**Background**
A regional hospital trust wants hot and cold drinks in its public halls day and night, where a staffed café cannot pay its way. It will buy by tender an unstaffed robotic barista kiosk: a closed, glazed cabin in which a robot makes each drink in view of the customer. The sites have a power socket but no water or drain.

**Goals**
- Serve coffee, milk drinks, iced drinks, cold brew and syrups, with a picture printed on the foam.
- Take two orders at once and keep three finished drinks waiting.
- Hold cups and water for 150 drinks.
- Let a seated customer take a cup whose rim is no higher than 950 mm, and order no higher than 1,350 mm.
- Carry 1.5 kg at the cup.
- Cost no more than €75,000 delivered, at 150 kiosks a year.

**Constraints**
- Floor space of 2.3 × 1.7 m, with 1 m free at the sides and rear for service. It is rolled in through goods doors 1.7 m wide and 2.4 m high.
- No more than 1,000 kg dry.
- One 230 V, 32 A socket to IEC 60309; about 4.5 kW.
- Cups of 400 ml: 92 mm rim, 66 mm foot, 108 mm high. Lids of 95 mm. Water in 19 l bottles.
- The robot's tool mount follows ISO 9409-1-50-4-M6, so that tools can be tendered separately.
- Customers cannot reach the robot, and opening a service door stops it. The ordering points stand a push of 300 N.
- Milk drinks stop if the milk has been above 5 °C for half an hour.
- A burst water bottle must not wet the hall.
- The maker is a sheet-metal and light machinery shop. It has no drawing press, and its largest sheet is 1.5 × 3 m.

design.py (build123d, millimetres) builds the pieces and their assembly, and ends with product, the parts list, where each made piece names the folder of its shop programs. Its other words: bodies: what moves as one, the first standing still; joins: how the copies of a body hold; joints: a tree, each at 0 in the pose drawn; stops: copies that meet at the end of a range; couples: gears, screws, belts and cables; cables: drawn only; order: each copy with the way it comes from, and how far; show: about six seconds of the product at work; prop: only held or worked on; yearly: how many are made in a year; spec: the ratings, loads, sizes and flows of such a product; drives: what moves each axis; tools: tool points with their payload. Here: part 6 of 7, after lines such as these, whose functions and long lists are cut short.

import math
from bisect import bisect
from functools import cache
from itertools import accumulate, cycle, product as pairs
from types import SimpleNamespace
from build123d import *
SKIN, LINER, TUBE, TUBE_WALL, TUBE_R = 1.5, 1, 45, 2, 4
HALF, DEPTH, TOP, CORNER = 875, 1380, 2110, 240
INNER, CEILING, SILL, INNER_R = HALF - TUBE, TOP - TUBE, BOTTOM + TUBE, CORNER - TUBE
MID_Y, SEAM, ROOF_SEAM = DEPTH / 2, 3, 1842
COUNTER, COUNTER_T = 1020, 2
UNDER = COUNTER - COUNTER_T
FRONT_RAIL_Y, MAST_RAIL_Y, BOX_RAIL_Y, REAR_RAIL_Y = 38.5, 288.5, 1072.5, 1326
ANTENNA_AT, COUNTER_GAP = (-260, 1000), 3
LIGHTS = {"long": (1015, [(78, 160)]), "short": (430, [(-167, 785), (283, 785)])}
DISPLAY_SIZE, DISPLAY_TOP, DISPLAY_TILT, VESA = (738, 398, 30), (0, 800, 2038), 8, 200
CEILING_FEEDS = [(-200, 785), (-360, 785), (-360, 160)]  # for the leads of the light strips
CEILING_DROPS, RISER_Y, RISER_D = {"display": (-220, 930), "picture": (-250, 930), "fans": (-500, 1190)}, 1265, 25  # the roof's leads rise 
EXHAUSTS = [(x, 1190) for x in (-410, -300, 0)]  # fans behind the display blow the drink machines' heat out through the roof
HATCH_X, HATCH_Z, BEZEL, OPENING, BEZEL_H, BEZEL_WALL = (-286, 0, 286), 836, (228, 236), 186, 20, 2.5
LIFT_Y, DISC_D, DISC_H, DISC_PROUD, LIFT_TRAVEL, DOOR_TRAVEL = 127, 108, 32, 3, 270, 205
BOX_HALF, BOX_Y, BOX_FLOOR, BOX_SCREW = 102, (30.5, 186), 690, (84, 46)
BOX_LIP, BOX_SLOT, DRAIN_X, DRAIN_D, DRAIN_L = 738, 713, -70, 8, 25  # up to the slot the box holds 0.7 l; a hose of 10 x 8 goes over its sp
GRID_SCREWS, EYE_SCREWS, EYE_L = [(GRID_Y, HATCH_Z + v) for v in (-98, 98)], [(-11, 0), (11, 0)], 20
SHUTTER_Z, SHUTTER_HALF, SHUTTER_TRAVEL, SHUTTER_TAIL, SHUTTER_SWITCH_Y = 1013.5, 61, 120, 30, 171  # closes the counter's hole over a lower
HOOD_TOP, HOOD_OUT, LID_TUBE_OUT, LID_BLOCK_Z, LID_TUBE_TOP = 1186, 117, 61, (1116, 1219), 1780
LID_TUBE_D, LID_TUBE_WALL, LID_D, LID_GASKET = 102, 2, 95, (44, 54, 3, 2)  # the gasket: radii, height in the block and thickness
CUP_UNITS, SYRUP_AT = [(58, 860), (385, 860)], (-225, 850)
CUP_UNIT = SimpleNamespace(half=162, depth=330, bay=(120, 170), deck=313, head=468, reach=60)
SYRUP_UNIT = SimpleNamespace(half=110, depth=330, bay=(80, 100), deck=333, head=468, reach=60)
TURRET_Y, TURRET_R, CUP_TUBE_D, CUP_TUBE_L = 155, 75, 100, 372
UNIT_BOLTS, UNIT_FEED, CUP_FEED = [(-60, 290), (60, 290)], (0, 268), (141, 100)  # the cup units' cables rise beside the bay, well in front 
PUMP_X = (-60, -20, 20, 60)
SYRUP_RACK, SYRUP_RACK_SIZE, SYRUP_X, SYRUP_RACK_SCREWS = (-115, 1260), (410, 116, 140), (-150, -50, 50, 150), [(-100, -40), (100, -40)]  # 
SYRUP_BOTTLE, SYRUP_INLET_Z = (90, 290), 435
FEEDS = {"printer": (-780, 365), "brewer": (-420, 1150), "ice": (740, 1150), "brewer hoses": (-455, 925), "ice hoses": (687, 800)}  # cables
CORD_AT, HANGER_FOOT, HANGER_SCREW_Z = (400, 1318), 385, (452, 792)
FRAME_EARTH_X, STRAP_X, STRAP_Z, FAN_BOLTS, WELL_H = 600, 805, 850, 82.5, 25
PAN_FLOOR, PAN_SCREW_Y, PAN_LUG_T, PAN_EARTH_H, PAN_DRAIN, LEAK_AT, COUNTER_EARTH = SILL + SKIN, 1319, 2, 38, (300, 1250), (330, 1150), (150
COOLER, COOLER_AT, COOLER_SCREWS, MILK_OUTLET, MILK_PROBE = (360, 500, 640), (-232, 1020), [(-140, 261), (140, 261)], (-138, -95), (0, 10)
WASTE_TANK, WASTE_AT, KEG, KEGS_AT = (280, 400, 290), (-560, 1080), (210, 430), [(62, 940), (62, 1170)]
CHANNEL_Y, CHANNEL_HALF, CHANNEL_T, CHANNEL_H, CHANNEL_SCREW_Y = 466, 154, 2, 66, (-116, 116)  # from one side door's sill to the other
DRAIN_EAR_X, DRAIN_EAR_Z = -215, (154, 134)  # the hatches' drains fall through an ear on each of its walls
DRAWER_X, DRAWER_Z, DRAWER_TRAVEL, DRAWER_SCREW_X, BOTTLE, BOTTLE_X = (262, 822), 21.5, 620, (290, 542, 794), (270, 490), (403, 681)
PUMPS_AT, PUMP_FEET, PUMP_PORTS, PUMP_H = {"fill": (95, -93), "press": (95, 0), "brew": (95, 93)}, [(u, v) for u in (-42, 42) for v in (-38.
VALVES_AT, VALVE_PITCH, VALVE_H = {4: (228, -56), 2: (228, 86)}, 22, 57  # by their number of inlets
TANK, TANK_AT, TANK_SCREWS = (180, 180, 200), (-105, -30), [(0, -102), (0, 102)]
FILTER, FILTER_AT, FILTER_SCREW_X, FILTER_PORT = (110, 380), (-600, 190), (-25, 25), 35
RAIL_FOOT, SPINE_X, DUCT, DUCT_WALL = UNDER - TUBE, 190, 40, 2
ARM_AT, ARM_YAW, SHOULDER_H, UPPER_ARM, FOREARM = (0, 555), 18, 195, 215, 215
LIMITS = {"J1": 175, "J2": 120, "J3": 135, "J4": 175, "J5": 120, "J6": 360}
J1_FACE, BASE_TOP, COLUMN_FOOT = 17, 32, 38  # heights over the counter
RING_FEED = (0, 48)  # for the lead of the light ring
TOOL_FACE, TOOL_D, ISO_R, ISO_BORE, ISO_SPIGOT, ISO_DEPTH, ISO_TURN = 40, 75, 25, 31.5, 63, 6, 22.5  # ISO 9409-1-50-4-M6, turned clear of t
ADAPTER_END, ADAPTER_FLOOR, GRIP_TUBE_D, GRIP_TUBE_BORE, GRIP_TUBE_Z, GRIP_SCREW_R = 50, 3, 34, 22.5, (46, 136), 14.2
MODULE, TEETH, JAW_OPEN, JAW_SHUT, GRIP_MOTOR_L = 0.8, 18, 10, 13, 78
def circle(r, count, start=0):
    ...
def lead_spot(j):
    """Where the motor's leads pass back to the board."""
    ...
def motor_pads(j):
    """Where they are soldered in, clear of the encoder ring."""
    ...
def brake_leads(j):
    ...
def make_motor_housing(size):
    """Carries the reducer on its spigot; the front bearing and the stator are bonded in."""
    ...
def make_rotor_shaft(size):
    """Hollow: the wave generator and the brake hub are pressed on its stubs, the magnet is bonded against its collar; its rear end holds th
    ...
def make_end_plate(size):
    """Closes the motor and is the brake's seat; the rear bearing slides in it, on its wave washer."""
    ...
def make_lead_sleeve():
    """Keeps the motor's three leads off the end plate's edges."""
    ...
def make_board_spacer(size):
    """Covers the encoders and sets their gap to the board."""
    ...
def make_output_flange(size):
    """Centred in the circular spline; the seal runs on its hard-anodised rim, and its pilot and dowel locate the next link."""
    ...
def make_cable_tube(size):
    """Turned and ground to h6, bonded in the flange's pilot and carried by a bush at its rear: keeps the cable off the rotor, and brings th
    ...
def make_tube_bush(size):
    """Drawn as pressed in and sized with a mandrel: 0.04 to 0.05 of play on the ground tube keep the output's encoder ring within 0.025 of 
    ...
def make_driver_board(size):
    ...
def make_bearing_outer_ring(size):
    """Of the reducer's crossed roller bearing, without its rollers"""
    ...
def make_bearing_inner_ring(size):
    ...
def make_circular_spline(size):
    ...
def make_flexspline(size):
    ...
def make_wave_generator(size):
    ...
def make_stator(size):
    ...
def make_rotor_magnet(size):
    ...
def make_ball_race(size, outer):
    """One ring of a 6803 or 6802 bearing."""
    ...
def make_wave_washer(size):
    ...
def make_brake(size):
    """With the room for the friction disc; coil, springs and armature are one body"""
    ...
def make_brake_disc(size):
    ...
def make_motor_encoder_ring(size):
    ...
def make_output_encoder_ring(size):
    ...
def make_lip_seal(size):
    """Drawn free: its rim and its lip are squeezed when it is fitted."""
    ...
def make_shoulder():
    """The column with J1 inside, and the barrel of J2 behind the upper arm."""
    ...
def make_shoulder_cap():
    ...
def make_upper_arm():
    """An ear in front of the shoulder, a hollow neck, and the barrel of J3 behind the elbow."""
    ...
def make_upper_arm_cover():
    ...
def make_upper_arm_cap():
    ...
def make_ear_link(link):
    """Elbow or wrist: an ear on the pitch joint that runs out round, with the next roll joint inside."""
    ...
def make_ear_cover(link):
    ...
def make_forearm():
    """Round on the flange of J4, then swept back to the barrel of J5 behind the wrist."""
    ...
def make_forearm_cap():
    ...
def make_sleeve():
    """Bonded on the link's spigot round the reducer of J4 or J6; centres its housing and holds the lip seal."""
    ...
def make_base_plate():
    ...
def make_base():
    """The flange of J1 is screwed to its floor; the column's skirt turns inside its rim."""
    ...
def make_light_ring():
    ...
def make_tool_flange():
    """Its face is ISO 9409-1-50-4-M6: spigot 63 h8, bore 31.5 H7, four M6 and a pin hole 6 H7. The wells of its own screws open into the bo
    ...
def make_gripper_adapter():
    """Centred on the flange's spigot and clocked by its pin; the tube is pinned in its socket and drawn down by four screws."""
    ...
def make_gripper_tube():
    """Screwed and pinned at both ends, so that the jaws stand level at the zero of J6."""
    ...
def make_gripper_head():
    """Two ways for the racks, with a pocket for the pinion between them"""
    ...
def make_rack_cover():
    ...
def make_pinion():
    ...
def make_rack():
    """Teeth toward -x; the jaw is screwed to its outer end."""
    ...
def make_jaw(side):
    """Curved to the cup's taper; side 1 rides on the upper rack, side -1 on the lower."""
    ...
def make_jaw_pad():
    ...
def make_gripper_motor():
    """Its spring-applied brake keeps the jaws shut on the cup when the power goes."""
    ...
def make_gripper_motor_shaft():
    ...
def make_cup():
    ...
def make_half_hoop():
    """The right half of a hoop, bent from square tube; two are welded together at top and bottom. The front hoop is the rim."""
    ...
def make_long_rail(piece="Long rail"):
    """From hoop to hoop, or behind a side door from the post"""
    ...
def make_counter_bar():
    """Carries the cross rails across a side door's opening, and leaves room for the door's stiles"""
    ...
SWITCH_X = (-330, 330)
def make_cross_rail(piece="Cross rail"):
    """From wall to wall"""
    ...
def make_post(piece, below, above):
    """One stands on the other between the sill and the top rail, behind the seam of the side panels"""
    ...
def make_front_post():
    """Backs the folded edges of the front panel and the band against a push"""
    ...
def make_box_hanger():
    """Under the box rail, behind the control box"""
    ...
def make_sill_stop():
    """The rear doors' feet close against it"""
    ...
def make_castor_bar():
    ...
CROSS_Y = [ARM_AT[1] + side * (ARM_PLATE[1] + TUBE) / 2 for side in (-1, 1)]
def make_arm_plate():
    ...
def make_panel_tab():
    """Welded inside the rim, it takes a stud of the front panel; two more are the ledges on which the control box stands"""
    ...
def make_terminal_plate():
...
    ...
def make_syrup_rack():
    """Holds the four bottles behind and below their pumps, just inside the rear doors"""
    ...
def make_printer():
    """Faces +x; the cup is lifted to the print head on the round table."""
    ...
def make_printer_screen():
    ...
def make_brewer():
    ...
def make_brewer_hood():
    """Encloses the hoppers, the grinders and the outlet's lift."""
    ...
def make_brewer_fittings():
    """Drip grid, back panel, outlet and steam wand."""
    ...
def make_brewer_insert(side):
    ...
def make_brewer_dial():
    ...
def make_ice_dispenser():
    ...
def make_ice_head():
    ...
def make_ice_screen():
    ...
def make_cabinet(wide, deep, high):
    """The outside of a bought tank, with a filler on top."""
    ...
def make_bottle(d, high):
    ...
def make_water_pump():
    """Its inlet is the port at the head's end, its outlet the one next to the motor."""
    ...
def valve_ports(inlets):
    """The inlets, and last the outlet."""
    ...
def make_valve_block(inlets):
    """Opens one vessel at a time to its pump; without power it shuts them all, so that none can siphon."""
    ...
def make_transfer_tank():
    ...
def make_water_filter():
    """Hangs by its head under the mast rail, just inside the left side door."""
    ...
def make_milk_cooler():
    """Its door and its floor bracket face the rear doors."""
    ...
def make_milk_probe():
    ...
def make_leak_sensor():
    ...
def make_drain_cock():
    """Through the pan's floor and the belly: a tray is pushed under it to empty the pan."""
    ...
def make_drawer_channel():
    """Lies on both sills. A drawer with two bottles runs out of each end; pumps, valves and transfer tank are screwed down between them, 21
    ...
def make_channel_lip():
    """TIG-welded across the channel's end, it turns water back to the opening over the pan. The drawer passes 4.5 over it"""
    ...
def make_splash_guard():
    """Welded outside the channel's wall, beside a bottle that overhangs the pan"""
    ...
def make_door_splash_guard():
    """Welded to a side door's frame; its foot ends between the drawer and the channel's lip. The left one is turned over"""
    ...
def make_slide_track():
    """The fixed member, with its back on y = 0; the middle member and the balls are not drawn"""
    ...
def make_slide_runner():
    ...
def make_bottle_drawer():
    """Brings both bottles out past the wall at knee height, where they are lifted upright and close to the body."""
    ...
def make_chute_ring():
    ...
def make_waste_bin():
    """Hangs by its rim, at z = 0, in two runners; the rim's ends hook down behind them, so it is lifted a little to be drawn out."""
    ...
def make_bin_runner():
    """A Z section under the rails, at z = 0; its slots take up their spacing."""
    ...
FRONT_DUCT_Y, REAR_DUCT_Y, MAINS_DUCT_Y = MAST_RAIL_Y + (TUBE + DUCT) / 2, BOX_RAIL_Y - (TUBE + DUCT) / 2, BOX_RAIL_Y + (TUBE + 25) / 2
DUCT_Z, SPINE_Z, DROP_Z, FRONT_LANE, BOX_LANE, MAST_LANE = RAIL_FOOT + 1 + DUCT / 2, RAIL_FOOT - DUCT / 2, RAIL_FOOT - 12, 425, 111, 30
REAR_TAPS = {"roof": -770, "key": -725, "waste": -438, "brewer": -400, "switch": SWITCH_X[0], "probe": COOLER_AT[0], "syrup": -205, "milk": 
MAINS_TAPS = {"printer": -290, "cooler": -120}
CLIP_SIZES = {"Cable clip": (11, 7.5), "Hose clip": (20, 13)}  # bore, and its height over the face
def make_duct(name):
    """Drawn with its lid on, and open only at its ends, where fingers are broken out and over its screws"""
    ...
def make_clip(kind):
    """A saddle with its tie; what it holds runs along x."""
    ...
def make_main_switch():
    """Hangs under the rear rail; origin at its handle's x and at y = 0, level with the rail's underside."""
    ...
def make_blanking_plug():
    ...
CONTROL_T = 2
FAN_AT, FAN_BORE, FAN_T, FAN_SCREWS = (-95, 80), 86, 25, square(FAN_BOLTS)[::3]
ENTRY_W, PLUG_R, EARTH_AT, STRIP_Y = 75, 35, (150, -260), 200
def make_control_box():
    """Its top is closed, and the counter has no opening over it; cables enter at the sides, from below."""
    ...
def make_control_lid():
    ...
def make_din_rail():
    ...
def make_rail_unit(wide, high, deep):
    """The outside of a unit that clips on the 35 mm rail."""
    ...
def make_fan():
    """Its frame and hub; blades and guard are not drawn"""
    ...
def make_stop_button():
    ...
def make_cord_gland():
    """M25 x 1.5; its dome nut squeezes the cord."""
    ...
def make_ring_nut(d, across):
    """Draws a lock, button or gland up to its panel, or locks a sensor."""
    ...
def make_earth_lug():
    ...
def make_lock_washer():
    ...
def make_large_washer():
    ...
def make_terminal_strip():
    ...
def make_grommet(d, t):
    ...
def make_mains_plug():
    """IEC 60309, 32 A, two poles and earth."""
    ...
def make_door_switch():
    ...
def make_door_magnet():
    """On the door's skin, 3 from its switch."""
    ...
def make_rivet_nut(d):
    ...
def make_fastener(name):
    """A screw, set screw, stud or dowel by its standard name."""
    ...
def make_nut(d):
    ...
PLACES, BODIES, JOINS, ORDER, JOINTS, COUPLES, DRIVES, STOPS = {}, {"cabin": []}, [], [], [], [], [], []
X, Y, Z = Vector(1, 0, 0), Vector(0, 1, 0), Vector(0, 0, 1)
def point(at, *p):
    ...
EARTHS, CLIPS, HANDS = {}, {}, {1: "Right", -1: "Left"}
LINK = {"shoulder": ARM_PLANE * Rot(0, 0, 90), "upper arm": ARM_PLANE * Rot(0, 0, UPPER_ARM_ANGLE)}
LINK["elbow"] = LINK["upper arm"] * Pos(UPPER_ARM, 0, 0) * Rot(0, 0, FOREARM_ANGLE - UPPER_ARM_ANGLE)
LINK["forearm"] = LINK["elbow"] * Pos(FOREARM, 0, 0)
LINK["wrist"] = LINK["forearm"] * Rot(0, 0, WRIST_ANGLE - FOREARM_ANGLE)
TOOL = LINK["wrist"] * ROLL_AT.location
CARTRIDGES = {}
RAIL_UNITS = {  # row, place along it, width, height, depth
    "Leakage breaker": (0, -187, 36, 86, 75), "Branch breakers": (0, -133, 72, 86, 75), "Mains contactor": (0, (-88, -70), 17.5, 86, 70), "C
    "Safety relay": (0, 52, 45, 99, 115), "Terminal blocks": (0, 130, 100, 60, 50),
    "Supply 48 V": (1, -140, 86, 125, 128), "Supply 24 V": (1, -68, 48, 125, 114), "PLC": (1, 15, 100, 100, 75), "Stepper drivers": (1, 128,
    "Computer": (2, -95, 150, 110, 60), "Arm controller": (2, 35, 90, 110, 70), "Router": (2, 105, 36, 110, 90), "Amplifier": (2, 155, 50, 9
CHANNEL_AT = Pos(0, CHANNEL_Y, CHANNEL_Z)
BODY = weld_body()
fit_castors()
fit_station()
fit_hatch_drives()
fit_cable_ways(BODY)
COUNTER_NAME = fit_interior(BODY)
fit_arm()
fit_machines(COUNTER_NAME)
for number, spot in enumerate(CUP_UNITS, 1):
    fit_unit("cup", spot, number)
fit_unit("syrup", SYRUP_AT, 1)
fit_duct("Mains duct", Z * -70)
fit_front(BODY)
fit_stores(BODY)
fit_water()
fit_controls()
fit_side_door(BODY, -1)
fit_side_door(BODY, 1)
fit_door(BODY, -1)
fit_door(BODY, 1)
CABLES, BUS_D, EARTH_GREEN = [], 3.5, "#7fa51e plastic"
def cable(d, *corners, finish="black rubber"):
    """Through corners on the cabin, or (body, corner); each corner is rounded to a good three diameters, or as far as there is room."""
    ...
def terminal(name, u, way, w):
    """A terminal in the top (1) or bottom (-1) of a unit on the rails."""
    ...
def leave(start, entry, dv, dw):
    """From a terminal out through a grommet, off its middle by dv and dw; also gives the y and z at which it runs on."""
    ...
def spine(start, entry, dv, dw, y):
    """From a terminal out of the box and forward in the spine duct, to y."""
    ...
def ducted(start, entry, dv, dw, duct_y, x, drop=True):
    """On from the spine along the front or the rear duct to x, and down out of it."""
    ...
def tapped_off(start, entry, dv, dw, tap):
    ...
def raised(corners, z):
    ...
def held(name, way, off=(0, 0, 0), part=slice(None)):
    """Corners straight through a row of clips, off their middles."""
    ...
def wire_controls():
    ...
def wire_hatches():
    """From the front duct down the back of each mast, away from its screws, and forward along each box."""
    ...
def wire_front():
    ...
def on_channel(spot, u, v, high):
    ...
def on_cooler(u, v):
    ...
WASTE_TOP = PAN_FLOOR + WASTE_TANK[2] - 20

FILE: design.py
def wire_stations():
    def top(name, u, w):
        return terminal(name, u, 1, w)

    def mains(start, dv, dw, up, x):
        corners, y, z = leave(start, "stations", dv, dw)
        return corners + [(SPINE_X + 15, y, z), (SPINE_X - 15, MAINS_DUCT_Y, DUCT_Z + up), Vector(x, MAINS_DUCT_Y, DUCT_Z + up)]

    (px, py), (bx, by), (ix, iy), well = FEEDS["printer"], FEEDS["brewer"], FEEDS["ice"], COUNTER + WELL_H
    cable(9, *mains(top("Mains contactor", -74, 50), 12, 0, 10, bx + 50), (bx + 25, by - 20, DROP_Z + 10), (bx - 5, by, DROP_Z + 20), (bx - 5, by, well))
    x, row = MAINS_TAPS["printer"], held("printer mains", -X)
    cable(7, *raised(mains(top("Mains contactor", -66, 44), 2, 8, 1, x), CLIPS["printer"][0].Z), (x, REAR_DUCT_Y - 40, CLIPS["printer"][0].Z), *held("printer span", -Y), (x, CROSS_Y[1] + 30, 945),
          (x, CROSS_Y[1] - 30, 945), *held("printer turn", -Y)[:1], (x, row[0].Y - 12, CLIPS["printer turn"][0].Z), (x - 90, row[0].Y - 12, row[0].Z), *row, (px + 25, py + 30, 975), (px - 5, py, 985), (px - 5, py, well))
    cable(7, *raised(mains(top("Branch breakers", -124, 40), 2, -2, -8, MAINS_TAPS["cooler"]), on_cooler(0, 0).Z))
    cable(5, *ducted(top("Router", 92, 70), "signals", 16, 10, FRONT_DUCT_Y, -480, False), *held("printer data", -X), (px + 9, py, 985), (px + 9, py, well))  # the printer's network lead
    for start, d, dv, dw, dy in ((top("Mains contactor", -66, 30), 8, 4, 0, -5), (top("Terminal blocks", 98, 30), 4, 13, 6, 9)):  # the ice dispenser's supply and control line, each with a drip loop
        corners, y, z = leave(start, "ice", dv, dw)
        cable(d, *corners, (ix - 48, y, z), (ix - 48, y, z - 110), (ix + 4, iy + dy, z - 110), (ix + 4, iy + dy, well))
    cable(4, *tapped_off(top("Terminal blocks", 105, 30), "stations", -8, -14, "brewer"), (bx + 8, by + 6, DROP_Z), (bx + 8, by + 6, well))  # the coffee machine's control line
    x, feed, pumps = SYRUP_AT[0], SYRUP_AT[1] + UNIT_FEED[1] + 9, COUNTER + SYRUP_UNIT.deck + DECK_T + 36
    cable(4, *tapped_off(top("Terminal blocks", 115, 30), "stations", -14, -8, "syrup"), (x, feed, DROP_Z), (x, feed, pumps), (x + PUMP_X[2], feed - 70, pumps), (x + PUMP_X[2], SYRUP_AT[1] + 140, pumps))
    for k, (x, front) in enumerate(CUP_UNITS):
        deck, feed, dropper = COUNTER + CUP_UNIT.deck + DECK_T, front + UNIT_FEED[1], front + DROPPER_AT[1]
        strip, button, (u, v) = front + STRIP_Y, COUNTER + BUTTON_Z, (x + CUP_FEED[0], front + CUP_FEED[1])
        corners = raised(spine(top("Terminal blocks", 125 + 10 * k, 30), "stations", 2 + 6 * k, -14, v), RAIL_FOOT + 10)
        cable(5, *corners, (u, v, UNDER - 18), (u, v, COUNTER + 50), (u, feed, COUNTER + 50), (x, feed, COUNTER + 50), (x, feed, deck + 16), (x, strip + 10, deck + 16))
        bay, index = [point(Pos(x, front, COUNTER) * eye.location, 0, 0, -SKIN - EYE_L) for eye in (BAY_EYE, INDEX_EYE)]
        cable(3, (x - 12, strip + 10, deck + 16), (x - 8, feed, deck + 16), (x - 8, feed, bay.Z), bay + Y * 25, bay)
        cable(3, (x + 12, strip, deck + 24), (x + 12, strip, deck + 60), (index.X, index.Y, deck + 85), index)
        cable(3, (x, strip - 10, deck + 16), (x, dropper + 65, deck + 16))
        cable(3, (x, strip, deck + 24), (x, strip, deck + 50), (x, front + TURRET_Y, deck + 50), (x, front + TURRET_Y, COUNTER + CUP_UNIT.head - SKIN - 76))
        cable(3, (x + 20, strip, deck + 16), (x + 80, strip, deck + 16), (x + 80, front, button), (x, front, button), (x, front - CUP_UNIT.reach + 30, button))
    level = RAIL_FOOT - 6.5
    corners, y, z = leave(top("Safety relay", 66, 95), "stations", 6, 17)
    for x, way in zip(SWITCH_X, (tapped_off(top("Safety relay", 66, 81), "stations", 6, 17, "switch"), corners + [(SPINE_X, y, z), (SPINE_X, 1275, level)])):
        cable(3, *way, (x, 1275, level), (x, REAR_RAIL_Y - 12, level))
    # Down from the spine to the pumps, the valves and the transfer tank; down from the rear duct to the waste tank and the cooler
    ends = [on_channel(spot, -60, 0, 78) for spot in PUMPS_AT.values()] + [on_channel(spot, -14, 0, VALVE_H - 12) for spot in VALVES_AT.values()] + [on_channel(TANK_AT, 60, 40, TANK[2] - 20)]
    for k, end in enumerate(ends):
        cable(4, *raised(spine(terminal("PLC", 5 * k - 30, -1, 46), "signals", -16 + 6 * (k // 3), 7 * (k % 3 - 1), CHANNEL_Y + 30), 700), end + Z * 60, end)
    for k, (tap, end) in enumerate((("waste", Vector(REAR_TAPS["waste"], REAR_DUCT_Y, WASTE_TOP)), ("probe", on_cooler(*MILK_PROBE) + Z * 25), ("milk", on_cooler(REAR_TAPS["milk"] - COOLER_AT[0], 10)))):
        cable(3, *tapped_off(terminal("PLC", 5 * k, -1, 55), "signals", -4, 7 * (k - 1), tap), end + Z * 30, end)
    corners, y, z = leave(terminal("PLC", 15, -1, 55), "signals", -10, 14)
    cable(3, *corners, (SPINE_X + 20, y, z), (SPINE_X + 20, y, HANGER_FOOT - 20), (*LEAK_AT, PAN_FLOOR + 80), (*LEAK_AT, PAN_FLOOR + 16))
    # Up inside the left wall and along the roof, over the ceiling, to the display, the fans, the antenna and the light strips
    under, riser, r = CEILING - SKIN, -INNER - TUBE / 2, CORNER - CLIP_SIZES["Hose clip"][1]
    first, second, third = CEILING_FEEDS
    for load, d, (du, dv), start in (("display", 7, (0, -4.5), (top("Terminal blocks", 150, 30), "stations", -8, 6)), ("picture", 6, (-1, 4.5), (top("Computer", -60, 40), "signals", 16, -8)),
                                     ("fans", 3, (6, -1), (top("Terminal blocks", 157, 30), "stations", -16, 4)), ("antenna", 3, (-6, 0), (top("Router", 118, 70), "signals", 16, 1)),
                                     ("lights", 3, (5, 4), (top("Terminal blocks", 165, 30), "stations", -8, 15))):
        x, y, high = riser + du, RISER_Y + dv, CLIPS["roof"][0].Z - du
        arc = [(CORNER - HALF - (r - du) * math.cos(a), y, TOP - CORNER + (r - du) * math.sin(a)) for a in (math.radians(15 * k) for k in range(1, 7))]
        corners = raised(tapped_off(*start, "roof")[:-1], 935) + [(x, y, 935), (x, y, COUNTER + 40), *held("wall", Z, (du, dv, 0)), (x, y, ROOF_SEAM - 70), (x, y, ROOF_SEAM + 50), *arc]
        if load == "fans":
            (u, v), low = CEILING_DROPS[load], under - FAN_T + 6
            cable(d, *corners, (u, y, high), (u, v, high), (u, v, low), (EXHAUSTS[0][0] - 46, v, low))
            for (a, v), (b, v) in zip(EXHAUSTS, EXHAUSTS[1:]):
                cable(d, (a + 46, v, low), (b - 46, v, low))
            continue
        row = held("display", -Y, (dv, 0, -du))
        corners += [(row[0].X, y, high), row[1]]
        if load in CEILING_DROPS:
            u, v = CEILING_DROPS[load]
            cable(d, *corners, (u, v + 60, high - 8), (u, v, high - 8), (u, v, under - 60), point(DISPLAY_AT.location, u, -120, -DISPLAY_SIZE[2] - 70), point(DISPLAY_AT.location, u, -120, -DISPLAY_SIZE[2]))
        if load == "antenna":
            cable(d, *corners, (*ANTENNA_AT, CEILING + 14), (*ANTENNA_AT, TOP + SKIN - 12))
        if load == "lights":
            cable(d, *corners, (first[0], first[1] + 200, CEILING + 2), (first[0], first[1] + 50, CEILING + 2), (*first, CEILING + 20), (*first, under))
    cable(3, (*second, under), (*second, CEILING + 20), (*third, CEILING + 20), (*third, under))
    length, ((x0, y), (x1, y)) = LIGHTS["short"]
    cable(3, (x0 + length / 2, y, under - 3.5), (x1 - length / 2, y, under - 3.5))


def lay_hoses():
    """Each hose is laid the way its liquid flows: bottle, valve, fill pump, transfer tank, pressure pump (4 bar), filter, both machines; and keg, valve, brew pump, dispenser."""
    def hose(d, *corners):
        cable(d, *corners, finish="white plastic")

    def over(d, start, end, z):
        hose(d, start, (start.X, start.Y, z), (end.X, end.Y, z), end)

    def pump(name, port):
        return on_channel(PUMPS_AT[name], PUMP_PORTS[port], 0, PUMP_H)

    def up_to(feed, du, dv):
        """Under the second cross rail, and up through the counter."""
        x, y = FEEDS[feed][0] + du, FEEDS[feed][1] + dv
        return [(x, CROSS_Y[1] - 40, 938), (x, y, 938), (x, y, well)]

    (bx, by), (ix, iy), well = FEEDS["brewer hoses"], FEEDS["ice hoses"], COUNTER + WELL_H
    water, brew = [[on_channel(spot, *port, VALVE_H) for port in valve_ports(inlets)] for inlets, spot in VALVES_AT.items()]
    for port, (side, (x, off)) in zip(water, pairs((-1, 1), zip(BOTTLE_X, (4.5, -4.5)))):  # each hangs in a loop behind its drawer, for the whole travel
        drawer, neck, row = HANDS[side].lower() + " drawer", point(CHANNEL_AT, side * x, 0, DRAWER_Z + SKIN + BOTTLE[1]), held(("suction", side), X * -side, Y * off)
        y, loop, turn = row[0].Y, 660, side * (x - 50)
        hose(8, (drawer, neck), (drawer, neck + Z * 28), (drawer, (turn, y - 55, neck.Z + 28)), (turn, y, loop), (row[0].X + side * 8, y, loop), row[0] + X * side * 8, *row[1:-1], row[-1] - X * side * 8,
             (row[-1].X - side * 8, y, 800), port + Z * 150, port)
    over(8, water[-1], pump("fill", "in"), 545)
    over(8, pump("fill", "out"), on_channel(TANK_AT, 0, -12, TANK[2]), 645)
    over(8, on_channel(TANK_AT, 0, 12, TANK[2]), pump("press", "in"), 660)
    start, row, head = pump("press", "out"), held("to filter", -X), Vector(*FILTER_AT, RAIL_FOOT - FILTER_PORT)
    inlet = head + X * FILTER[0] / 2
    hose(8, start, start + Z * 100, (row[0].X + 10, row[0].Y, 880), row[0] + X * 10, *row[1:], (inlet.X + 35, row[0].Y - 50, inlet.Z), inlet + X * 35, inlet)
    for off, part, feed in ((-4.5, slice(1), "brewer hoses"), (4.5, slice(None), "ice hoses")):
        start, row = head + Vector(2 * off, FILTER[0] / 2 - 0.7, 0), held("to ice", X, Z * off, part)
        hose(8, start, start + Y * 60, (start.X, CROSS_Y[0] - 50, RAIL_FOOT - 6), (start.X, CROSS_Y[0] + 60, RAIL_FOOT - 6), (start.X, row[0].Y, row[0].Z), *row, *up_to(feed, -8, -7))
    for k, spot in enumerate(KEGS_AT):
        over(6, Vector(*spot, PAN_FLOOR + KEG[1]), brew[k], 640 + 12 * k)
    start, row = pump("brew", "out"), held("to ice", X, Z * -4.5, slice(3, None))
    over(6, brew[-1], pump("brew", "in"), 545)
    hose(6, start, start + Z * 60, (row[0].X - 20, row[0].Y, 880), row[0] - X * 20, row[1], *up_to("ice hoses", 8, -7))
    start = on_cooler(*MILK_OUTLET)  # 6 mm in a foam sleeve; the coffee machine rinses it after each milk drink
    hose(14, start, start + Z * 45, (bx + 9, by, RAIL_FOOT), (bx + 9, by, well))
    # All drains fall the whole way to the waste tank
    ears = [point(CHANNEL_AT, DRAIN_EAR_X, side * CHANNEL_HALF, z) for side, z in zip((-1, 1), DRAIN_EAR_Z)]
    fall, mouth = (ears[1] - ears[0]).normalized(), WASTE_AT[1] - WASTE_TANK[1] / 2 + 30
    for k, (x, (du, dz)) in enumerate(zip(HATCH_X, circle(6, 3, 210))):
        (u, z), off, tank = DRAIN_AT, Vector(du, 0, dz), WASTE_AT[0] + 10 + 25 * k
        y = CLIPS["drain"][0].Y
        way = [(x + u, y, 615), *held("drain", Vector(-1, 0, -0.08))] if x > 0 else [(x + u, y, 590)]
        hose(10, (x + u, BOX_Y[1] + SKIN + DRAIN_L, z), (x + u, y, z - 5), *way, ears[0] + off - fall * 40, ears[1] + off + fall * 40, (tank, 735, 515), (tank, mouth, 495), (tank, mouth, WASTE_TOP))
    hose(10, (bx - 8, by + 7, well), (bx - 8, by + 7, WASTE_TOP))
    row, tank = held("ice drain", (CLIPS["ice drain"][1] - CLIPS["ice drain"][0]).normalized()), WASTE_AT[0] - 30
    hose(10, (ix, iy + 8, well), (ix, iy + 8, UNDER - 11), *row, (tank, row[0].Y + 40, 900), (tank, mouth, 560), (tank, mouth, WASTE_TOP))
    # Syrup: 0.8 m of 6 mm bore with the dip tube. 20 ml in 4 s at 0.15 Pa s take 19 kPa, and the lift 5
    for x, u, (du, dz) in zip(SYRUP_X, PUMP_X, ((-5, -5), (-5, 5), (5, 5), (5, -5))):
        neck, z, wall = Vector(SYRUP_RACK[0] + x, SYRUP_RACK[1], COUNTER + SKIN + SYRUP_BOTTLE[1]), COUNTER + SYRUP_INLET_Z + dz, SYRUP_AT[1] + SYRUP_UNIT.depth
        end = Vector(SYRUP_AT[0] + u, SYRUP_AT[1] + 70, COUNTER + SYRUP_UNIT.deck + DECK_T + 62)
        hose(9, neck, (neck.X, neck.Y, z), (SYRUP_AT[0] + du, wall + 35, z), (SYRUP_AT[0] + du, wall - 40, z), (end.X, end.Y, z), end)


# ---- The arm's cable runs from board to board, and twists on the axis of each joint's tube
SOCKET_R = 15  # the mouths of a board's two sockets face its middle


def on_board(name, *corners):
    """Corners (x, y, height over the board) in a cartridge's frame."""
    c = CARTRIDGES[name]
    return [(c.case, point(c.at, x, y, c.j.board_z - 1.6 - h)) for x, y, h in corners]


def on_link(link, *corners):
    return [(link, point(LINK.get(link, TOOL), *c)) for c in corners]


def wire_arm():
    from_tube, from_axis, from_side = [(0, 0, 4.8), (0, -SOCKET_R, 3)], [(0, 0, 2.5), (0, SOCKET_R, 2)], [(22, 3.5, 5), (0, 3.5, 3), (0, SOCKET_R, 2)]
    z = RAIL_FOOT + 12
    cable(BUS_D, *raised(spine(terminal("Terminal blocks", 162, -1, 30), "drives", 6, 0, ARM_AT[1]), z), (*ARM_AT, z), *on_board("J1", *from_tube))
    for side, colour in ((-1, "#c0281e plastic"), (1, "black plastic")):
        feed = (ARM_AT[0] + RING_FEED[0] - 0.9 * side, ARM_AT[1] + RING_FEED[1])
        cable(1.5, *raised(spine(terminal("PLC", 40 + 2 * side, 1, 55), "drives", side - 6, 0, feed[1]), z), (*feed, z), (*feed, COUNTER + BASE_TOP), finish=colour)
    cable(BUS_D, *on_board("J1", *from_axis[::-1]), *on_link("shoulder", (-51, 0, 0), (-49, 0, -62), (-34, 12, -76), (-20, 22, -76)), *on_board("J2", *from_side))
    for start, link, way, end in (("J2", "upper arm", [(0, 0, 38), (97, 0, 38), (97, 0, -95), (165, 15, -118)], on_board("J3", *from_side)), ("J3", "elbow", [(0, 0, 0)], on_board("J4", *from_axis)),
                                  ("J4", "forearm", [(-64, 0, 0), (-64, 0, -46), (-48, 0, -62), (-40, 6, -100), (-20, 22, -107)], on_board("J5", *from_side)),
                                  ("J5", "wrist", [(0, 0, 0)], on_board("J6", *from_axis)), ("J6", "tool", [(0, 0, 20), (0, 0, GRIP_TUBE_Z[1] - GRIP_MOTOR_L)], [])):
        cable(BUS_D, *on_board(start, *from_tube[::-1]), *on_link(link, *way), *end)
    for c in CARTRIDGES.values():
        j, (x, y) = c.j, lead_spot(c.j)
        for (u, v), pad, colour in zip(circle(0.85, 3, -120), motor_pads(j), ("#c0281e", "#e8c51c", "black")):
            corners = [(x + u, y + v, j.stator_z - j.motor_l), (x + u, y + v, j.brake_end - 1.5), (*pad, j.board_z)]
            cable(1.4, *[(c.case, point(c.at, *corner)) for corner in corners], finish=colour + " plastic")
        for spot in brake_leads(j):
            cable(1, *[(c.case, point(c.at, *spot, z)) for z in (j.brake_end, j.board_z)], finish="#2f5f9e plastic")


wire_controls()
wire_hatches()
wire_front()
wire_stations()
lay_hoses()
wire_arm()

POSES = {"start": (0, 0, 0, 0, 0, 0), "out": (-43, -32, -7, -72, 22, 70), "front": (-84, -35, -11, -90, -22, 89), "left": (-132, -65, -7, -96, -31, 116),
         "near": (-154, -106.5, 6.5, -95, -40, 143.5), "spout": (-181, -115.3, 23, -115, -21.3, 140.8)}
SHOW = [{"move": {**dict(zip(LIMITS, POSES[pose])), **more}, "seconds": seconds} for pose, seconds, more in (
    ("out", 0.7, {"lift 3": -55, "turret 1": 20}), ("front", 0.6, {"lift 3": -100, "turret 1": 37}), ("left", 0.6, {"lift 3": -147, "turret 1": 55}),
    ("near", 0.55, {"lift 3": -190, "turret 1": 70}), ("spout", 0.5, {"lift 3": -230, "turret 1": 83}), ("spout", 0.5, {"lift 3": -LIFT_TRAVEL, "turret 1": 90, "grip": 78}),
    ("spout", 0.5, {"grip": 0, "shutter 3": 40}), ("near", 0.5, {"shutter 3": 80}), ("left", 0.55, {"shutter 3": SHUTTER_TRAVEL}), ("front", 0.7, {"door 3": -68}), ("out", 0.7, {"door 3": -136}),
    ("start", 0.7, {"door 3": -DOOR_TRAVEL}))]


if __name__ == "__main__":
    assembly = Compound(children=[
        *[at * make_half_hoop() for at in PLACES["Half hoop"]],  # Half hoop
        *[at * make_long_rail() for at in PLACES["Long rail"]],  # Long rail
        *[at * make_long_rail("Counter rail") for at in PLACES["Counter rail"]],  # Counter rail
        *[at * make_long_rail("Pan rail") for at in PLACES["Pan rail"]],  # Pan rail
        *[at * make_long_rail("Sill rail") for at in PLACES["Sill rail"]],  # Sill rail
        *[at * make_long_rail("Top rail") for at in PLACES["Top rail"]],  # Top rail
        *[at * make_long_rail("Roof rail") for at in PLACES["Roof rail"]],  # Roof rail
        *[at * make_cross_rail("Cross rail") for at in PLACES["Cross rail"]],  # Cross rail
        *[at * make_cross_rail("Front rail") for at in PLACES["Front rail"]],  # Front rail
        *[at * make_cross_rail("Mast rail") for at in PLACES["Mast rail"]],  # Mast rail
        *[at * make_cross_rail("Low mast rail") for at in PLACES["Low mast rail"]],  # Low mast rail
        *[at * make_cross_rail("Box rail") for at in PLACES["Box rail"]],  # Box rail
        *[at * make_cross_rail("Rear rail") for at in PLACES["Rear rail"]],  # Rear rail
        *[at * make_post("Lock post", "low", "counter") for at in PLACES["Lock post"]],  # Lock post
        *[at * make_post("Upper post", "counter", "top") for at in PLACES["Upper post"]],  # Upper post
        *[at * make_front_post() for at in PLACES["Front post"]],  # Front post
        *[at * make_box_hanger() for at in PLACES["Box hanger"]],  # Box hanger
        *[at * make_counter_bar() for at in PLACES["Counter bar"]],  # Counter bar
        *[at * make_side_stile() for at in PLACES["Side stile"]],  # Side stile
        *[at * make_side_door_rail() for at in PLACES["Side door rail"]],  # Side door rail
        *[at * make_pane_ledge() for at in PLACES["Pane ledge"]],  # Pane ledge
        *[at * make_door_stile("Lock stile") for at in PLACES["Lock stile"]],  # Lock stile
        *[at * make_door_stile("Hinge stile") for at in PLACES["Hinge stile"]],  # Hinge stile
        *[at * make_castor_bar() for at in PLACES["Castor bar"]],  # Castor bar
        *[at * make_glazing_bead() for at in PLACES["Glazing bead"]],  # Glazing bead
        *[at * make_sill_stop() for at in PLACES["Sill stop"]],  # Sill stop
        *[at * make_arm_plate() for at in PLACES["Arm plate"]],  # Arm plate
        *[at * make_panel_tab() for at in PLACES["Panel tab"]],  # Panel tab
        *[at * make_terminal_plate() for at in PLACES["Terminal plate"]],  # Terminal plate
        *[at * make_roof() for at in PLACES["Roof skin"]],  # Roof skin
        *[at * make_belly() for at in PLACES["Belly skin"]],  # Belly skin
        *[at * make_side_panel("window") for at in PLACES["Window panel"]],  # Window panel
        *[at * make_side_panel("plain") for at in PLACES["Side panel"]],  # Side panel
        *[at * make_side_panel("station") for at in PLACES["Station panel"]],  # Station panel
        *[at * make_wall_liner(False) for at in PLACES["Wall liner"]],  # Wall liner
        *[at * make_door_surround() for at in PLACES["Door surround"]],  # Door surround
        *[at * make_side_door_liner() for at in PLACES["Side door liner"]],  # Side door liner
        *[at * make_window_reveal() for at in PLACES["Side door reveal"]],  # Side door reveal
        *[at * make_ceiling() for at in PLACES["Ceiling"]],  # Ceiling
        *[at * make_counter() for at in PLACES["Counter"]],  # Counter
        *[at * make_floor_pan() for at in PLACES["Floor pan"]],  # Floor pan
        *[at * make_floor_pan_end() for at in PLACES["Floor pan end"]],  # Floor pan end
        *[at * make_pan_lug() for at in PLACES["Pan lug"]],  # Pan lug
        *[at * make_store_stand() for at in PLACES["Store stand"]],  # Store stand
        *[at * make_drawer_channel() for at in PLACES["Drawer channel"]],  # Drawer channel
        *[at * make_channel_lip() for at in PLACES["Channel lip"]],  # Channel lip
        *[at * make_splash_guard() for at in PLACES["Splash guard"]],  # Splash guard
        *[at * make_door_splash_guard() for at in PLACES["Door splash guard"]],  # Door splash guard
        *[at * make_bottle_drawer() for at in PLACES["Bottle drawer"]],  # Bottle drawer
        *[at * make_bin_runner() for at in PLACES["Bin runner"]],  # Bin runner
        *[at * make_syrup_rack() for at in PLACES["Syrup rack"]],  # Syrup rack
        *[at * make_front_panel() for at in PLACES["Front panel"]],  # Front panel
        *[at * make_band() for at in PLACES["Band"]],  # Band
        *[at * make_rear_door() for at in PLACES["Rear door"]],  # Rear door
        *[at * make_door_liner() for at in PLACES["Door liner"]],  # Door liner
        *[at * make_display_bracket() for at in PLACES["Display bracket"]],  # Display bracket
        *[at * make_front_pane() for at in PLACES["Front pane"]],  # Front pane
        *[at * make_setting_block() for at in PLACES["Setting block"]],  # Setting block
        *[at * make_glazing_bond() for at in PLACES["Glazing bond"]],  # Glazing bond
        *[at * make_side_pane() for at in PLACES["Side pane"]],  # Side pane
        *[at * make_hinge_leaf(False, 1) for at in PLACES["Right hinge frame leaf"]],  # Right hinge frame leaf
        *[at * make_hinge_leaf(True, 1) for at in PLACES["Right hinge door leaf"]],  # Right hinge door leaf
        *[at * make_side_hinge_leaf(False, 1) for at in PLACES["Right side hinge frame leaf"]],  # Right side hinge frame leaf
        *[at * make_side_hinge_leaf(True, 1) for at in PLACES["Right side hinge door leaf"]],  # Right side hinge door leaf
        *[at * make_hinge_leaf(False, -1) for at in PLACES["Left hinge frame leaf"]],  # Left hinge frame leaf
        *[at * make_hinge_leaf(True, -1) for at in PLACES["Left hinge door leaf"]],  # Left hinge door leaf
        *[at * make_side_hinge_leaf(False, -1) for at in PLACES["Left side hinge frame leaf"]],  # Left side hinge frame leaf
        *[at * make_side_hinge_leaf(True, -1) for at in PLACES["Left side hinge door leaf"]],  # Left side hinge door leaf
        *[at * make_side_lock() for at in PLACES["Side lock"]],  # Side lock
        *[at * make_striker() for at in PLACES["Striker"]],  # Striker
        *[at * make_lock_barrel() for at in PLACES["Lock barrel"]],  # Lock barrel
        *[at * make_lock_plug() for at in PLACES["Lock plug"]],  # Lock plug
        *[at * make_lock_cam() for at in PLACES["Lock cam"]],  # Lock cam
        *[at * make_door_seal() for at in PLACES["Door seal"]],  # Door seal
        *[at * make_castor_plate() for at in PLACES["Castor plate"]],  # Castor plate
        *[at * make_castor_fork() for at in PLACES["Castor fork"]],  # Castor fork
        *[at * make_castor_wheel() for at in PLACES["Castor wheel"]],  # Castor wheel
        *[at * make_display() for at in PLACES["Display"]],  # Display
        *[at * make_display_panel() for at in PLACES["Display panel"]],  # Display panel
        *[at * make_light_strip("long") for at in PLACES["Long light strip"]],  # Long light strip
        *[at * make_light_strip("short") for at in PLACES["Short light strip"]],  # Short light strip
        *[at * make_speaker() for at in PLACES["Speaker"]],  # Speaker
        *[at * make_antenna() for at in PLACES["Antenna"]],  # Antenna
        *[at * make_bezel() for at in PLACES["Bezel"]],  # Bezel
        *[at * make_hatch_door() for at in PLACES["Hatch door"]],  # Hatch door
        *[at * make_pickup_box() for at in PLACES["Pickup box"]],  # Pickup box
        *[at * make_pickup_floor() for at in PLACES["Pickup floor"]],  # Pickup floor
        *[at * make_drain_spout() for at in PLACES["Drain spout"]],  # Drain spout
        *[at * make_box_stay() for at in PLACES["Box stay"]],  # Box stay
        *[at * make_sill_gutter() for at in PLACES["Sill gutter"]],  # Sill gutter
        *[at * make_shutter() for at in PLACES["Shutter"]],  # Shutter

        *[at * make_switch_bracket() for at in PLACES["Switch bracket"]],  # Switch bracket
        *[at * make_door_guide() for at in PLACES["Door guide"]],  # Door guide
        *[at * make_mast() for at in PLACES["Mast"]],  # Mast
        *[at * make_mast_bracket() for at in PLACES["Mast bracket"]],  # Mast bracket
        *[at * make_lift_carrier() for at in PLACES["Lift carrier"]],  # Lift carrier
        *[at * make_door_carrier() for at in PLACES["Door carrier"]],  # Door carrier
        *[at * make_lift_disc() for at in PLACES["Lift disc"]],  # Lift disc
        *[at * make_guide_rail() for at in PLACES["Guide rail"]],  # Guide rail
        *[at * make_guide_block() for at in PLACES["Guide block"]],  # Guide block
        *[at * make_stepper() for at in PLACES["Stepper"]],  # Stepper
        *[at * make_lead_screw() for at in PLACES["Lead screw"]],  # Lead screw
        *[at * make_lead_nut() for at in PLACES["Lead nut"]],  # Lead nut
        *[at * make_shutter_drive() for at in PLACES["Shutter drive"]],  # Shutter drive
        *[at * make_shutter_carriage() for at in PLACES["Shutter carriage"]],  # Shutter carriage
        *[at * make_top_bush() for at in PLACES["Top bush"]],  # Top bush
        *[at * make_home_sensor("lift") for at in PLACES["Home sensor"]],  # Home sensor
        *[at * make_home_sensor("door") for at in PLACES["Hatch switch"]],  # Hatch switch
        *[at * make_photo_sensor() for at in PLACES["Photo sensor"]],  # Photo sensor
        *[at * make_light_grid() for at in PLACES["Light grid"]],  # Light grid
        *[at * make_light_grid() for at in PLACES["Light grid sender"]],  # Light grid sender
        *[at * make_terminal_shell() for at in PLACES["Terminal shell"]],  # Terminal shell
        *[at * make_terminal_back() for at in PLACES["Terminal back"]],  # Terminal back
        *[at * make_terminal_seat() for at in PLACES["Terminal seat"]],  # Terminal seat
        *[at * make_terminal_fascia() for at in PLACES["Terminal fascia"]],  # Terminal fascia
        *[at * make_card_pad() for at in PLACES["Card pad"]],  # Card pad
        *[at * make_terminal_spacer() for at in PLACES["Terminal spacer"]],  # Terminal spacer
        *[at * make_terminal_glass() for at in PLACES["Terminal glass"]],  # Terminal glass
        *[at * make_terminal_screen() for at in PLACES["Terminal screen"]],  # Terminal screen
        *[at * make_reader_ring() for at in PLACES["Reader ring"]],  # Reader ring
        *[at * make_reader() for at in PLACES["Reader"]],  # Reader
        *[at * make_station_back() for at in PLACES["Station back"]],  # Station back
        *[at * make_station_wrap() for at in PLACES["Station wrap"]],  # Station wrap
        *[at * make_station_end() for at in PLACES["Station end"]],  # Station end
        *[at * make_station_rim() for at in PLACES["Station rim"]],  # Station rim
        *[at * make_pocket_hood() for at in PLACES["Pocket hood"]],  # Pocket hood
        *[at * make_pocket_cheek() for at in PLACES["Pocket cheek"]],  # Pocket cheek
        *[at * make_lid_dispenser() for at in PLACES["Lid dispenser"]],  # Lid dispenser
        *[at * make_lid_gasket() for at in PLACES["Lid gasket"]],  # Lid gasket
        *[at * make_lid() for at in PLACES["Lid"]],  # Lid
        *[at * make_tube_cap() for at in PLACES["Tube cap"]],  # Tube cap
        *[at * make_clear_tube(LID_TUBE_TOP - LID_BLOCK_Z[1] + 20, LID_TUBE_D, LID_TUBE_WALL) for at in PLACES["Lid tube"]],  # Lid tube
        *[at * make_clear_tube(CUP_TUBE_L) for at in PLACES["Cup tube"]],  # Cup tube
        *[at * make_unit_side("cup") for at in PLACES["Cup unit side"]],  # Cup unit side
        *[at * make_unit_bay("cup") for at in PLACES["Cup unit bay"]],  # Cup unit bay
        *[at * make_unit_foot("cup") for at in PLACES["Cup unit foot"]],  # Cup unit foot
        *[at * make_unit_deck("cup") for at in PLACES["Cup unit deck"]],  # Cup unit deck
        *[at * make_unit_head("cup") for at in PLACES["Cup unit head"]],  # Cup unit head
        *[at * make_unit_side("syrup") for at in PLACES["Syrup unit side"]],  # Syrup unit side
        *[at * make_unit_bay("syrup") for at in PLACES["Syrup unit bay"]],  # Syrup unit bay
        *[at * make_unit_foot("syrup") for at in PLACES["Syrup unit foot"]],  # Syrup unit foot
        *[at * make_unit_deck("syrup") for at in PLACES["Syrup unit deck"]],  # Syrup unit deck
        *[at * make_unit_head("syrup") for at in PLACES["Syrup unit head"]],  # Syrup unit head
        *[at * make_drip_tray() for at in PLACES["Drip tray"]],  # Drip tray
        *[at * make_tray_plinth() for at in PLACES["Tray plinth"]],  # Tray plinth
        *[at * make_syrup_tray() for at in PLACES["Syrup tray"]],  # Syrup tray
        *[at * make_cup_dropper() for at in PLACES["Cup dropper"]],  # Cup dropper
        *[at * make_cup() for at in PLACES["Cold cup"]],  # Cold cup
        *[at * make_turret_motor() for at in PLACES["Turret motor"]],  # Turret motor
        *[at * make_turret_shaft() for at in PLACES["Turret motor shaft"]],  # Turret motor shaft
        *[at * make_turret_disc() for at in PLACES["Turret disc"]],  # Turret disc
        *[at * make_turret_pivot() for at in PLACES["Turret pivot"]],  # Turret pivot
        *[at * make_turret_glide() for at in PLACES["Turret glide"]],  # Turret glide
        *[at * make_turret_column() for at in PLACES["Turret column"]],  # Turret column
        *[at * make_turret_lid() for at in PLACES["Turret lid"]],  # Turret lid
        *[at * make_turret_knob() for at in PLACES["Turret knob"]],  # Turret knob
        *[at * make_button() for at in PLACES["Button"]],  # Button
        *[at * make_button() for at in PLACES["Reset switch"]],  # Reset switch
        *[at * make_syrup_pumps() for at in PLACES["Syrup pumps"]],  # Syrup pumps
        *[at * make_printer() for at in PLACES["Latte printer"]],  # Latte printer
        *[at * make_printer_screen() for at in PLACES["Latte printer screen"]],  # Latte printer screen
        *[at * make_brewer() for at in PLACES["Coffee machine"]],  # Coffee machine
        *[at * make_brewer_hood() for at in PLACES["Coffee machine hood"]],  # Coffee machine hood
        *[at * make_brewer_fittings() for at in PLACES["Coffee machine fittings"]],  # Coffee machine fittings
        *[at * make_brewer_dial() for at in PLACES["Coffee machine dial"]],  # Coffee machine dial
        *[at * make_brewer_insert(1) for at in PLACES["Coffee machine right insert"]],  # Coffee machine right insert
        *[at * make_brewer_insert(-1) for at in PLACES["Coffee machine left insert"]],  # Coffee machine left insert
        *[at * make_ice_dispenser() for at in PLACES["Ice dispenser"]],  # Ice dispenser
        *[at * make_ice_head() for at in PLACES["Ice dispenser head"]],  # Ice dispenser head
        *[at * make_ice_screen() for at in PLACES["Ice dispenser screen"]],  # Ice dispenser screen
        *[at * make_cup() for at in PLACES["Cup"]],  # Cup
        *[at * make_milk_cooler() for at in PLACES["Milk cooler"]],  # Milk cooler
        *[at * make_milk_probe() for at in PLACES["Milk probe"]],  # Milk probe
        *[at * make_cabinet(*WASTE_TANK) for at in PLACES["Waste tank"]],  # Waste tank
        *[at * make_chute_ring() for at in PLACES["Chute ring"]],  # Chute ring
        *[at * make_waste_bin() for at in PLACES["Waste bin"]],  # Waste bin
        *[at * make_drain_cock() for at in PLACES["Drain cock"]],  # Drain cock
        *[at * make_leak_sensor() for at in PLACES["Leak sensor"]],  # Leak sensor
        *[at * make_transfer_tank() for at in PLACES["Transfer tank"]],  # Transfer tank
        *[at * make_bottle(*BOTTLE) for at in PLACES["Water bottle"]],  # Water bottle
        *[at * make_bottle(*KEG) for at in PLACES["Cold brew keg"]],  # Cold brew keg
        *[at * make_bottle(*SYRUP_BOTTLE) for at in PLACES["Syrup bottle"]],  # Syrup bottle
        *[at * make_water_filter() for at in PLACES["Water filter"]],  # Water filter
        *[at * make_water_pump() for at in PLACES["Water pump"]],  # Water pump
        *[at * make_water_pump() for at in PLACES["Brew pump"]],  # Brew pump
        *[at * make_valve_block(4) for at in PLACES["Water valves"]],  # Water valves
        *[at * make_valve_block(2) for at in PLACES["Brew valves"]],  # Brew valves
        *[at * make_slide_track() for at in PLACES["Slide track"]],  # Slide track
        *[at * make_slide_runner() for at in PLACES["Slide runner"]],  # Slide runner
        *[at * make_control_box() for at in PLACES["Control box"]],  # Control box
        *[at * make_control_lid() for at in PLACES["Control lid"]],  # Control lid
        *[at * make_din_rail() for at in PLACES["Top-hat rail"]],  # Top-hat rail
        *[at * make_duct("Spine duct") for at in PLACES["Spine duct"]],  # Spine duct
        *[at * make_duct("Front duct") for at in PLACES["Front duct"]],  # Front duct
        *[at * make_duct("Rear duct") for at in PLACES["Rear duct"]],  # Rear duct
        *[at * make_duct("Mains duct") for at in PLACES["Mains duct"]],  # Mains duct
        *[at * make_clip("Cable clip") for at in PLACES["Cable clip"]],  # Cable clip
        *[at * make_clip("Hose clip") for at in PLACES["Hose clip"]],  # Hose clip
        *[at * make_rail_unit(*RAIL_UNITS["Leakage breaker"][2:]) for at in PLACES["Leakage breaker"]],  # Leakage breaker
        *[at * make_rail_unit(*RAIL_UNITS["Branch breakers"][2:]) for at in PLACES["Branch breakers"]],  # Branch breakers
        *[at * make_rail_unit(*RAIL_UNITS["Contactor"][2:]) for at in PLACES["Contactor"]],  # Contactor
        *[at * make_rail_unit(*RAIL_UNITS["Mains contactor"][2:]) for at in PLACES["Mains contactor"]],  # Mains contactor
        *[at * make_rail_unit(*RAIL_UNITS["Safety relay"][2:]) for at in PLACES["Safety relay"]],  # Safety relay
        *[at * make_rail_unit(*RAIL_UNITS["Terminal blocks"][2:]) for at in PLACES["Terminal blocks"]],  # Terminal blocks
        *[at * make_rail_unit(*RAIL_UNITS["Supply 48 V"][2:]) for at in PLACES["Supply 48 V"]],  # Supply 48 V
        *[at * make_rail_unit(*RAIL_UNITS["Supply 24 V"][2:]) for at in PLACES["Supply 24 V"]],  # Supply 24 V
        *[at * make_rail_unit(*RAIL_UNITS["PLC"][2:]) for at in PLACES["PLC"]],  # PLC
        *[at * make_rail_unit(*RAIL_UNITS["Stepper drivers"][2:]) for at in PLACES["Stepper drivers"]],  # Stepper drivers
        *[at * make_rail_unit(*RAIL_UNITS["Computer"][2:]) for at in PLACES["Computer"]],  # Computer
        *[at * make_rail_unit(*RAIL_UNITS["Arm controller"][2:]) for at in PLACES["Arm controller"]],  # Arm controller
        *[at * make_rail_unit(*RAIL_UNITS["Router"][2:]) for at in PLACES["Router"]],  # Router
        *[at * make_rail_unit(*RAIL_UNITS["Amplifier"][2:]) for at in PLACES["Amplifier"]],  # Amplifier
        *[at * make_fan() for at in PLACES["Fan"]],  # Fan
        *[at * make_stop_button() for at in PLACES["Stop button"]],  # Stop button
        *[at * make_main_switch() for at in PLACES["Main switch"]],  # Main switch
        *[at * make_grommet(50, CONTROL_T) for at in PLACES["Box grommet"]],  # Box grommet
        *[at * make_grommet(RISER_D, TUBE) for at in PLACES["Riser sleeve"]],  # Riser sleeve
        *[at * make_grommet(32, SKIN) for at in PLACES["Hose grommet"]],  # Hose grommet
        *[at * make_blanking_plug() for at in PLACES["Blanking plug"]],  # Blanking plug
        *[at * make_grommet(20, 3) for at in PLACES["Terminal grommet"]],  # Terminal grommet
        *[at * make_grommet(20, SKIN) for at in PLACES["Band grommet"]],  # Band grommet
        *[at * make_cord_gland() for at in PLACES["Cord gland"]],  # Cord gland
        *[at * make_ring_nut(8, 13) for at in PLACES["Sensor nut"]],  # Sensor nut
        *[at * make_ring_nut(12, 17) for at in PLACES["Hatch switch nut"]],  # Hatch switch nut
        *[at * make_ring_nut(16, 22) for at in PLACES["Antenna nut"]],  # Antenna nut
        *[at * make_ring_nut(19, 22) for at in PLACES["Lock nut"]],  # Lock nut
        *[at * make_ring_nut(22, 27) for at in PLACES["Button nut"]],  # Button nut
        *[at * make_ring_nut(25, 30) for at in PLACES["Gland nut"]],  # Gland nut
        *[at * make_earth_lug() for at in PLACES["Earth lug"]],  # Earth lug
        *[at * make_lock_washer() for at in PLACES["Lock washer"]],  # Lock washer
        *[at * make_large_washer() for at in PLACES["Large washer"]],  # Large washer
        *[at * make_terminal_strip() for at in PLACES["Terminal strip"]],  # Terminal strip
        *[at * make_grommet(16, COUNTER_T) for at in PLACES["Small grommet"]],  # Small grommet
        *[at * make_mains_plug() for at in PLACES["Mains plug"]],  # Mains plug
        *[at * make_grommet(40, COUNTER_T) for at in PLACES["Counter grommet"]],  # Counter grommet
        *[at * make_grommet(32, COUNTER_T + 3) for at in PLACES["Unit grommet"]],  # Unit grommet
        *[at * make_grommet(32, DECK_T) for at in PLACES["Deck grommet"]],  # Deck grommet
        *[at * make_grommet(16, SKIN) for at in PLACES["Ceiling grommet"]],  # Ceiling grommet
        *[at * make_grommet(16, GRIP_TUBE_Z[0] - TOOL_FACE) for at in PLACES["Adapter grommet"]],  # Adapter grommet
        *[at * make_rivet_nut(4) for at in PLACES["Rivet nut M4"]],  # Rivet nut M4
        *[at * make_rivet_nut(5) for at in PLACES["Rivet nut M5"]],  # Rivet nut M5
        *[at * make_nut(4) for at in PLACES["Earth nut"]],  # Earth nut
        *[at * make_door_magnet() for at in PLACES["Door magnet"]],  # Door magnet
        *[at * make_door_switch() for at in PLACES["Door switch"]],  # Door switch
        *[at * make_lead_sleeve() for at in PLACES["Lead sleeve"]],  # Lead sleeve
        *[at * make_motor_housing(17) for at in PLACES["Motor housing 17"]],  # Motor housing 17
        *[at * make_rotor_shaft(17) for at in PLACES["Rotor shaft 17"]],  # Rotor shaft 17
        *[at * make_end_plate(17) for at in PLACES["End plate 17"]],  # End plate 17
        *[at * make_board_spacer(17) for at in PLACES["Board spacer 17"]],  # Board spacer 17
        *[at * make_output_flange(17) for at in PLACES["Output flange 17"]],  # Output flange 17
        *[at * make_cable_tube(17) for at in PLACES["Cable tube 17"]],  # Cable tube 17
        *[at * make_tube_bush(17) for at in PLACES["Tube bush 17"]],  # Tube bush 17
        *[at * make_driver_board(17) for at in PLACES["Driver board 17"]],  # Driver board 17
        *[at * make_bearing_outer_ring(17) for at in PLACES["Output bearing outer 17"]],  # Output bearing outer 17
        *[at * make_bearing_inner_ring(17) for at in PLACES["Output bearing inner 17"]],  # Output bearing inner 17
        *[at * make_circular_spline(17) for at in PLACES["Circular spline 17"]],  # Circular spline 17
        *[at * make_flexspline(17) for at in PLACES["Flexspline 17"]],  # Flexspline 17
        *[at * make_wave_generator(17) for at in PLACES["Wave generator 17"]],  # Wave generator 17
        *[at * make_stator(17) for at in PLACES["Stator 17"]],  # Stator 17
        *[at * make_rotor_magnet(17) for at in PLACES["Rotor magnet 17"]],  # Rotor magnet 17
        *[at * make_ball_race(17, True) for at in PLACES["Ball bearing outer 17"]],  # Ball bearing outer 17
        *[at * make_ball_race(17, False) for at in PLACES["Ball bearing inner 17"]],  # Ball bearing inner 17
        *[at * make_wave_washer(17) for at in PLACES["Wave washer 17"]],  # Wave washer 17
        *[at * make_brake(17) for at in PLACES["Brake 17"]],  # Brake 17
        *[at * make_brake_disc(17) for at in PLACES["Brake disc 17"]],  # Brake disc 17
        *[at * make_motor_encoder_ring(17) for at in PLACES["Motor encoder ring 17"]],  # Motor encoder ring 17
        *[at * make_output_encoder_ring(17) for at in PLACES["Output encoder ring 17"]],  # Output encoder ring 17
        *[at * make_lip_seal(17) for at in PLACES["Lip seal 17"]],  # Lip seal 17
        *[at * make_motor_housing(11) for at in PLACES["Motor housing 11"]],  # Motor housing 11
        *[at * make_rotor_shaft(11) for at in PLACES["Rotor shaft 11"]],  # Rotor shaft 11
        *[at * make_end_plate(11) for at in PLACES["End plate 11"]],  # End plate 11
        *[at * make_board_spacer(11) for at in PLACES["Board spacer 11"]],  # Board spacer 11
        *[at * make_output_flange(11) for at in PLACES["Output flange 11"]],  # Output flange 11
        *[at * make_cable_tube(11) for at in PLACES["Cable tube 11"]],  # Cable tube 11
        *[at * make_tube_bush(11) for at in PLACES["Tube bush 11"]],  # Tube bush 11
        *[at * make_driver_board(11) for at in PLACES["Driver board 11"]],  # Driver board 11
        *[at * make_bearing_outer_ring(11) for at in PLACES["Output bearing outer 11"]],  # Output bearing outer 11
        *[at * make_bearing_inner_ring(11) for at in PLACES["Output bearing inner 11"]],  # Output bearing inner 11
        *[at * make_circular_spline(11) for at in PLACES["Circular spline 11"]],  # Circular spline 11
        *[at * make_flexspline(11) for at in PLACES["Flexspline 11"]],  # Flexspline 11
        *[at * make_wave_generator(11) for at in PLACES["Wave generator 11"]],  # Wave generator 11
        *[at * make_stator(11) for at in PLACES["Stator 11"]],  # Stator 11
        *[at * make_rotor_magnet(11) for at in PLACES["Rotor magnet 11"]],  # Rotor magnet 11
        *[at * make_ball_race(11, True) for at in PLACES["Ball bearing outer 11"]],  # Ball bearing outer 11
        *[at * make_ball_race(11, False) for at in PLACES["Ball bearing inner 11"]],  # Ball bearing inner 11
        *[at * make_wave_washer(11) for at in PLACES["Wave washer 11"]],  # Wave washer 11
        *[at * make_brake(11) for at in PLACES["Brake 11"]],  # Brake 11
        *[at * make_brake_disc(11) for at in PLACES["Brake disc 11"]],  # Brake disc 11
        *[at * make_motor_encoder_ring(11) for at in PLACES["Motor encoder ring 11"]],  # Motor encoder ring 11
        *[at * make_output_encoder_ring(11) for at in PLACES["Output encoder ring 11"]],  # Output encoder ring 11
        *[at * make_lip_seal(11) for at in PLACES["Lip seal 11"]],  # Lip seal 11
        *[at * make_shoulder() for at in PLACES["Shoulder"]],  # Shoulder
        *[at * make_upper_arm() for at in PLACES["Upper arm"]],  # Upper arm
        *[at * make_forearm() for at in PLACES["Forearm"]],  # Forearm
        *[at * make_ear_link("elbow") for at in PLACES["Elbow"]],  # Elbow
        *[at * make_ear_link("wrist") for at in PLACES["Wrist"]],  # Wrist
        *[at * make_shoulder_cap() for at in PLACES["Shoulder cap"]],  # Shoulder cap
        *[at * make_upper_arm_cover() for at in PLACES["Upper arm cover"]],  # Upper arm cover
        *[at * make_upper_arm_cap() for at in PLACES["Upper arm cap"]],  # Upper arm cap
        *[at * make_forearm_cap() for at in PLACES["Forearm cap"]],  # Forearm cap
        *[at * make_ear_cover("elbow") for at in PLACES["Elbow cover"]],  # Elbow cover
        *[at * make_ear_cover("wrist") for at in PLACES["Wrist cover"]],  # Wrist cover
        *[at * make_jaw(1) for at in PLACES["Front jaw"]],  # Front jaw
        *[at * make_jaw(-1) for at in PLACES["Rear jaw"]],  # Rear jaw
        *[at * make_sleeve() for at in PLACES["Elbow sleeve"]],  # Elbow sleeve
        *[at * make_sleeve() for at in PLACES["Wrist sleeve"]],  # Wrist sleeve
        *[at * make_base_plate() for at in PLACES["Base plate"]],  # Base plate
        *[at * make_base() for at in PLACES["Base"]],  # Base
        *[at * make_light_ring() for at in PLACES["Light ring"]],  # Light ring
        *[at * make_tool_flange() for at in PLACES["Tool flange"]],  # Tool flange
        *[at * make_gripper_adapter() for at in PLACES["Gripper adapter"]],  # Gripper adapter
        *[at * make_gripper_tube() for at in PLACES["Gripper tube"]],  # Gripper tube
        *[at * make_gripper_head() for at in PLACES["Gripper head"]],  # Gripper head
        *[at * make_rack_cover() for at in PLACES["Rack cover"]],  # Rack cover
        *[at * make_pinion() for at in PLACES["Pinion"]],  # Pinion
        *[at * make_rack() for at in PLACES["Rack"]],  # Rack
        *[at * make_jaw_pad() for at in PLACES["Jaw pad"]],  # Jaw pad
        *[at * make_gripper_motor() for at in PLACES["Gripper motor"]],  # Gripper motor
        *[at * make_gripper_motor_shaft() for at in PLACES["Gripper motor shaft"]],  # Gripper motor shaft
        *[at * make_fastener("ISO2338 3x10") for at in PLACES["Dowel"]],  # Dowel
        *[at * make_fastener("ISO2338 2x8") for at in PLACES["Dowel 2x8"]],  # Dowel 2x8
        *[at * make_fastener("ISO2338 6x12") for at in PLACES["Dowel 6x12"]],  # Dowel 6x12
        *[at * make_fastener("STUD M5x15") for at in PLACES["Stud"]],  # Stud
        *[at * make_nut(5) for at in PLACES["Nut"]],  # Nut
        *[at * make_fastener("ISO4026 M2.5x3") for at in PLACES["Set screw M2.5x3"]],  # Set screw M2.5x3
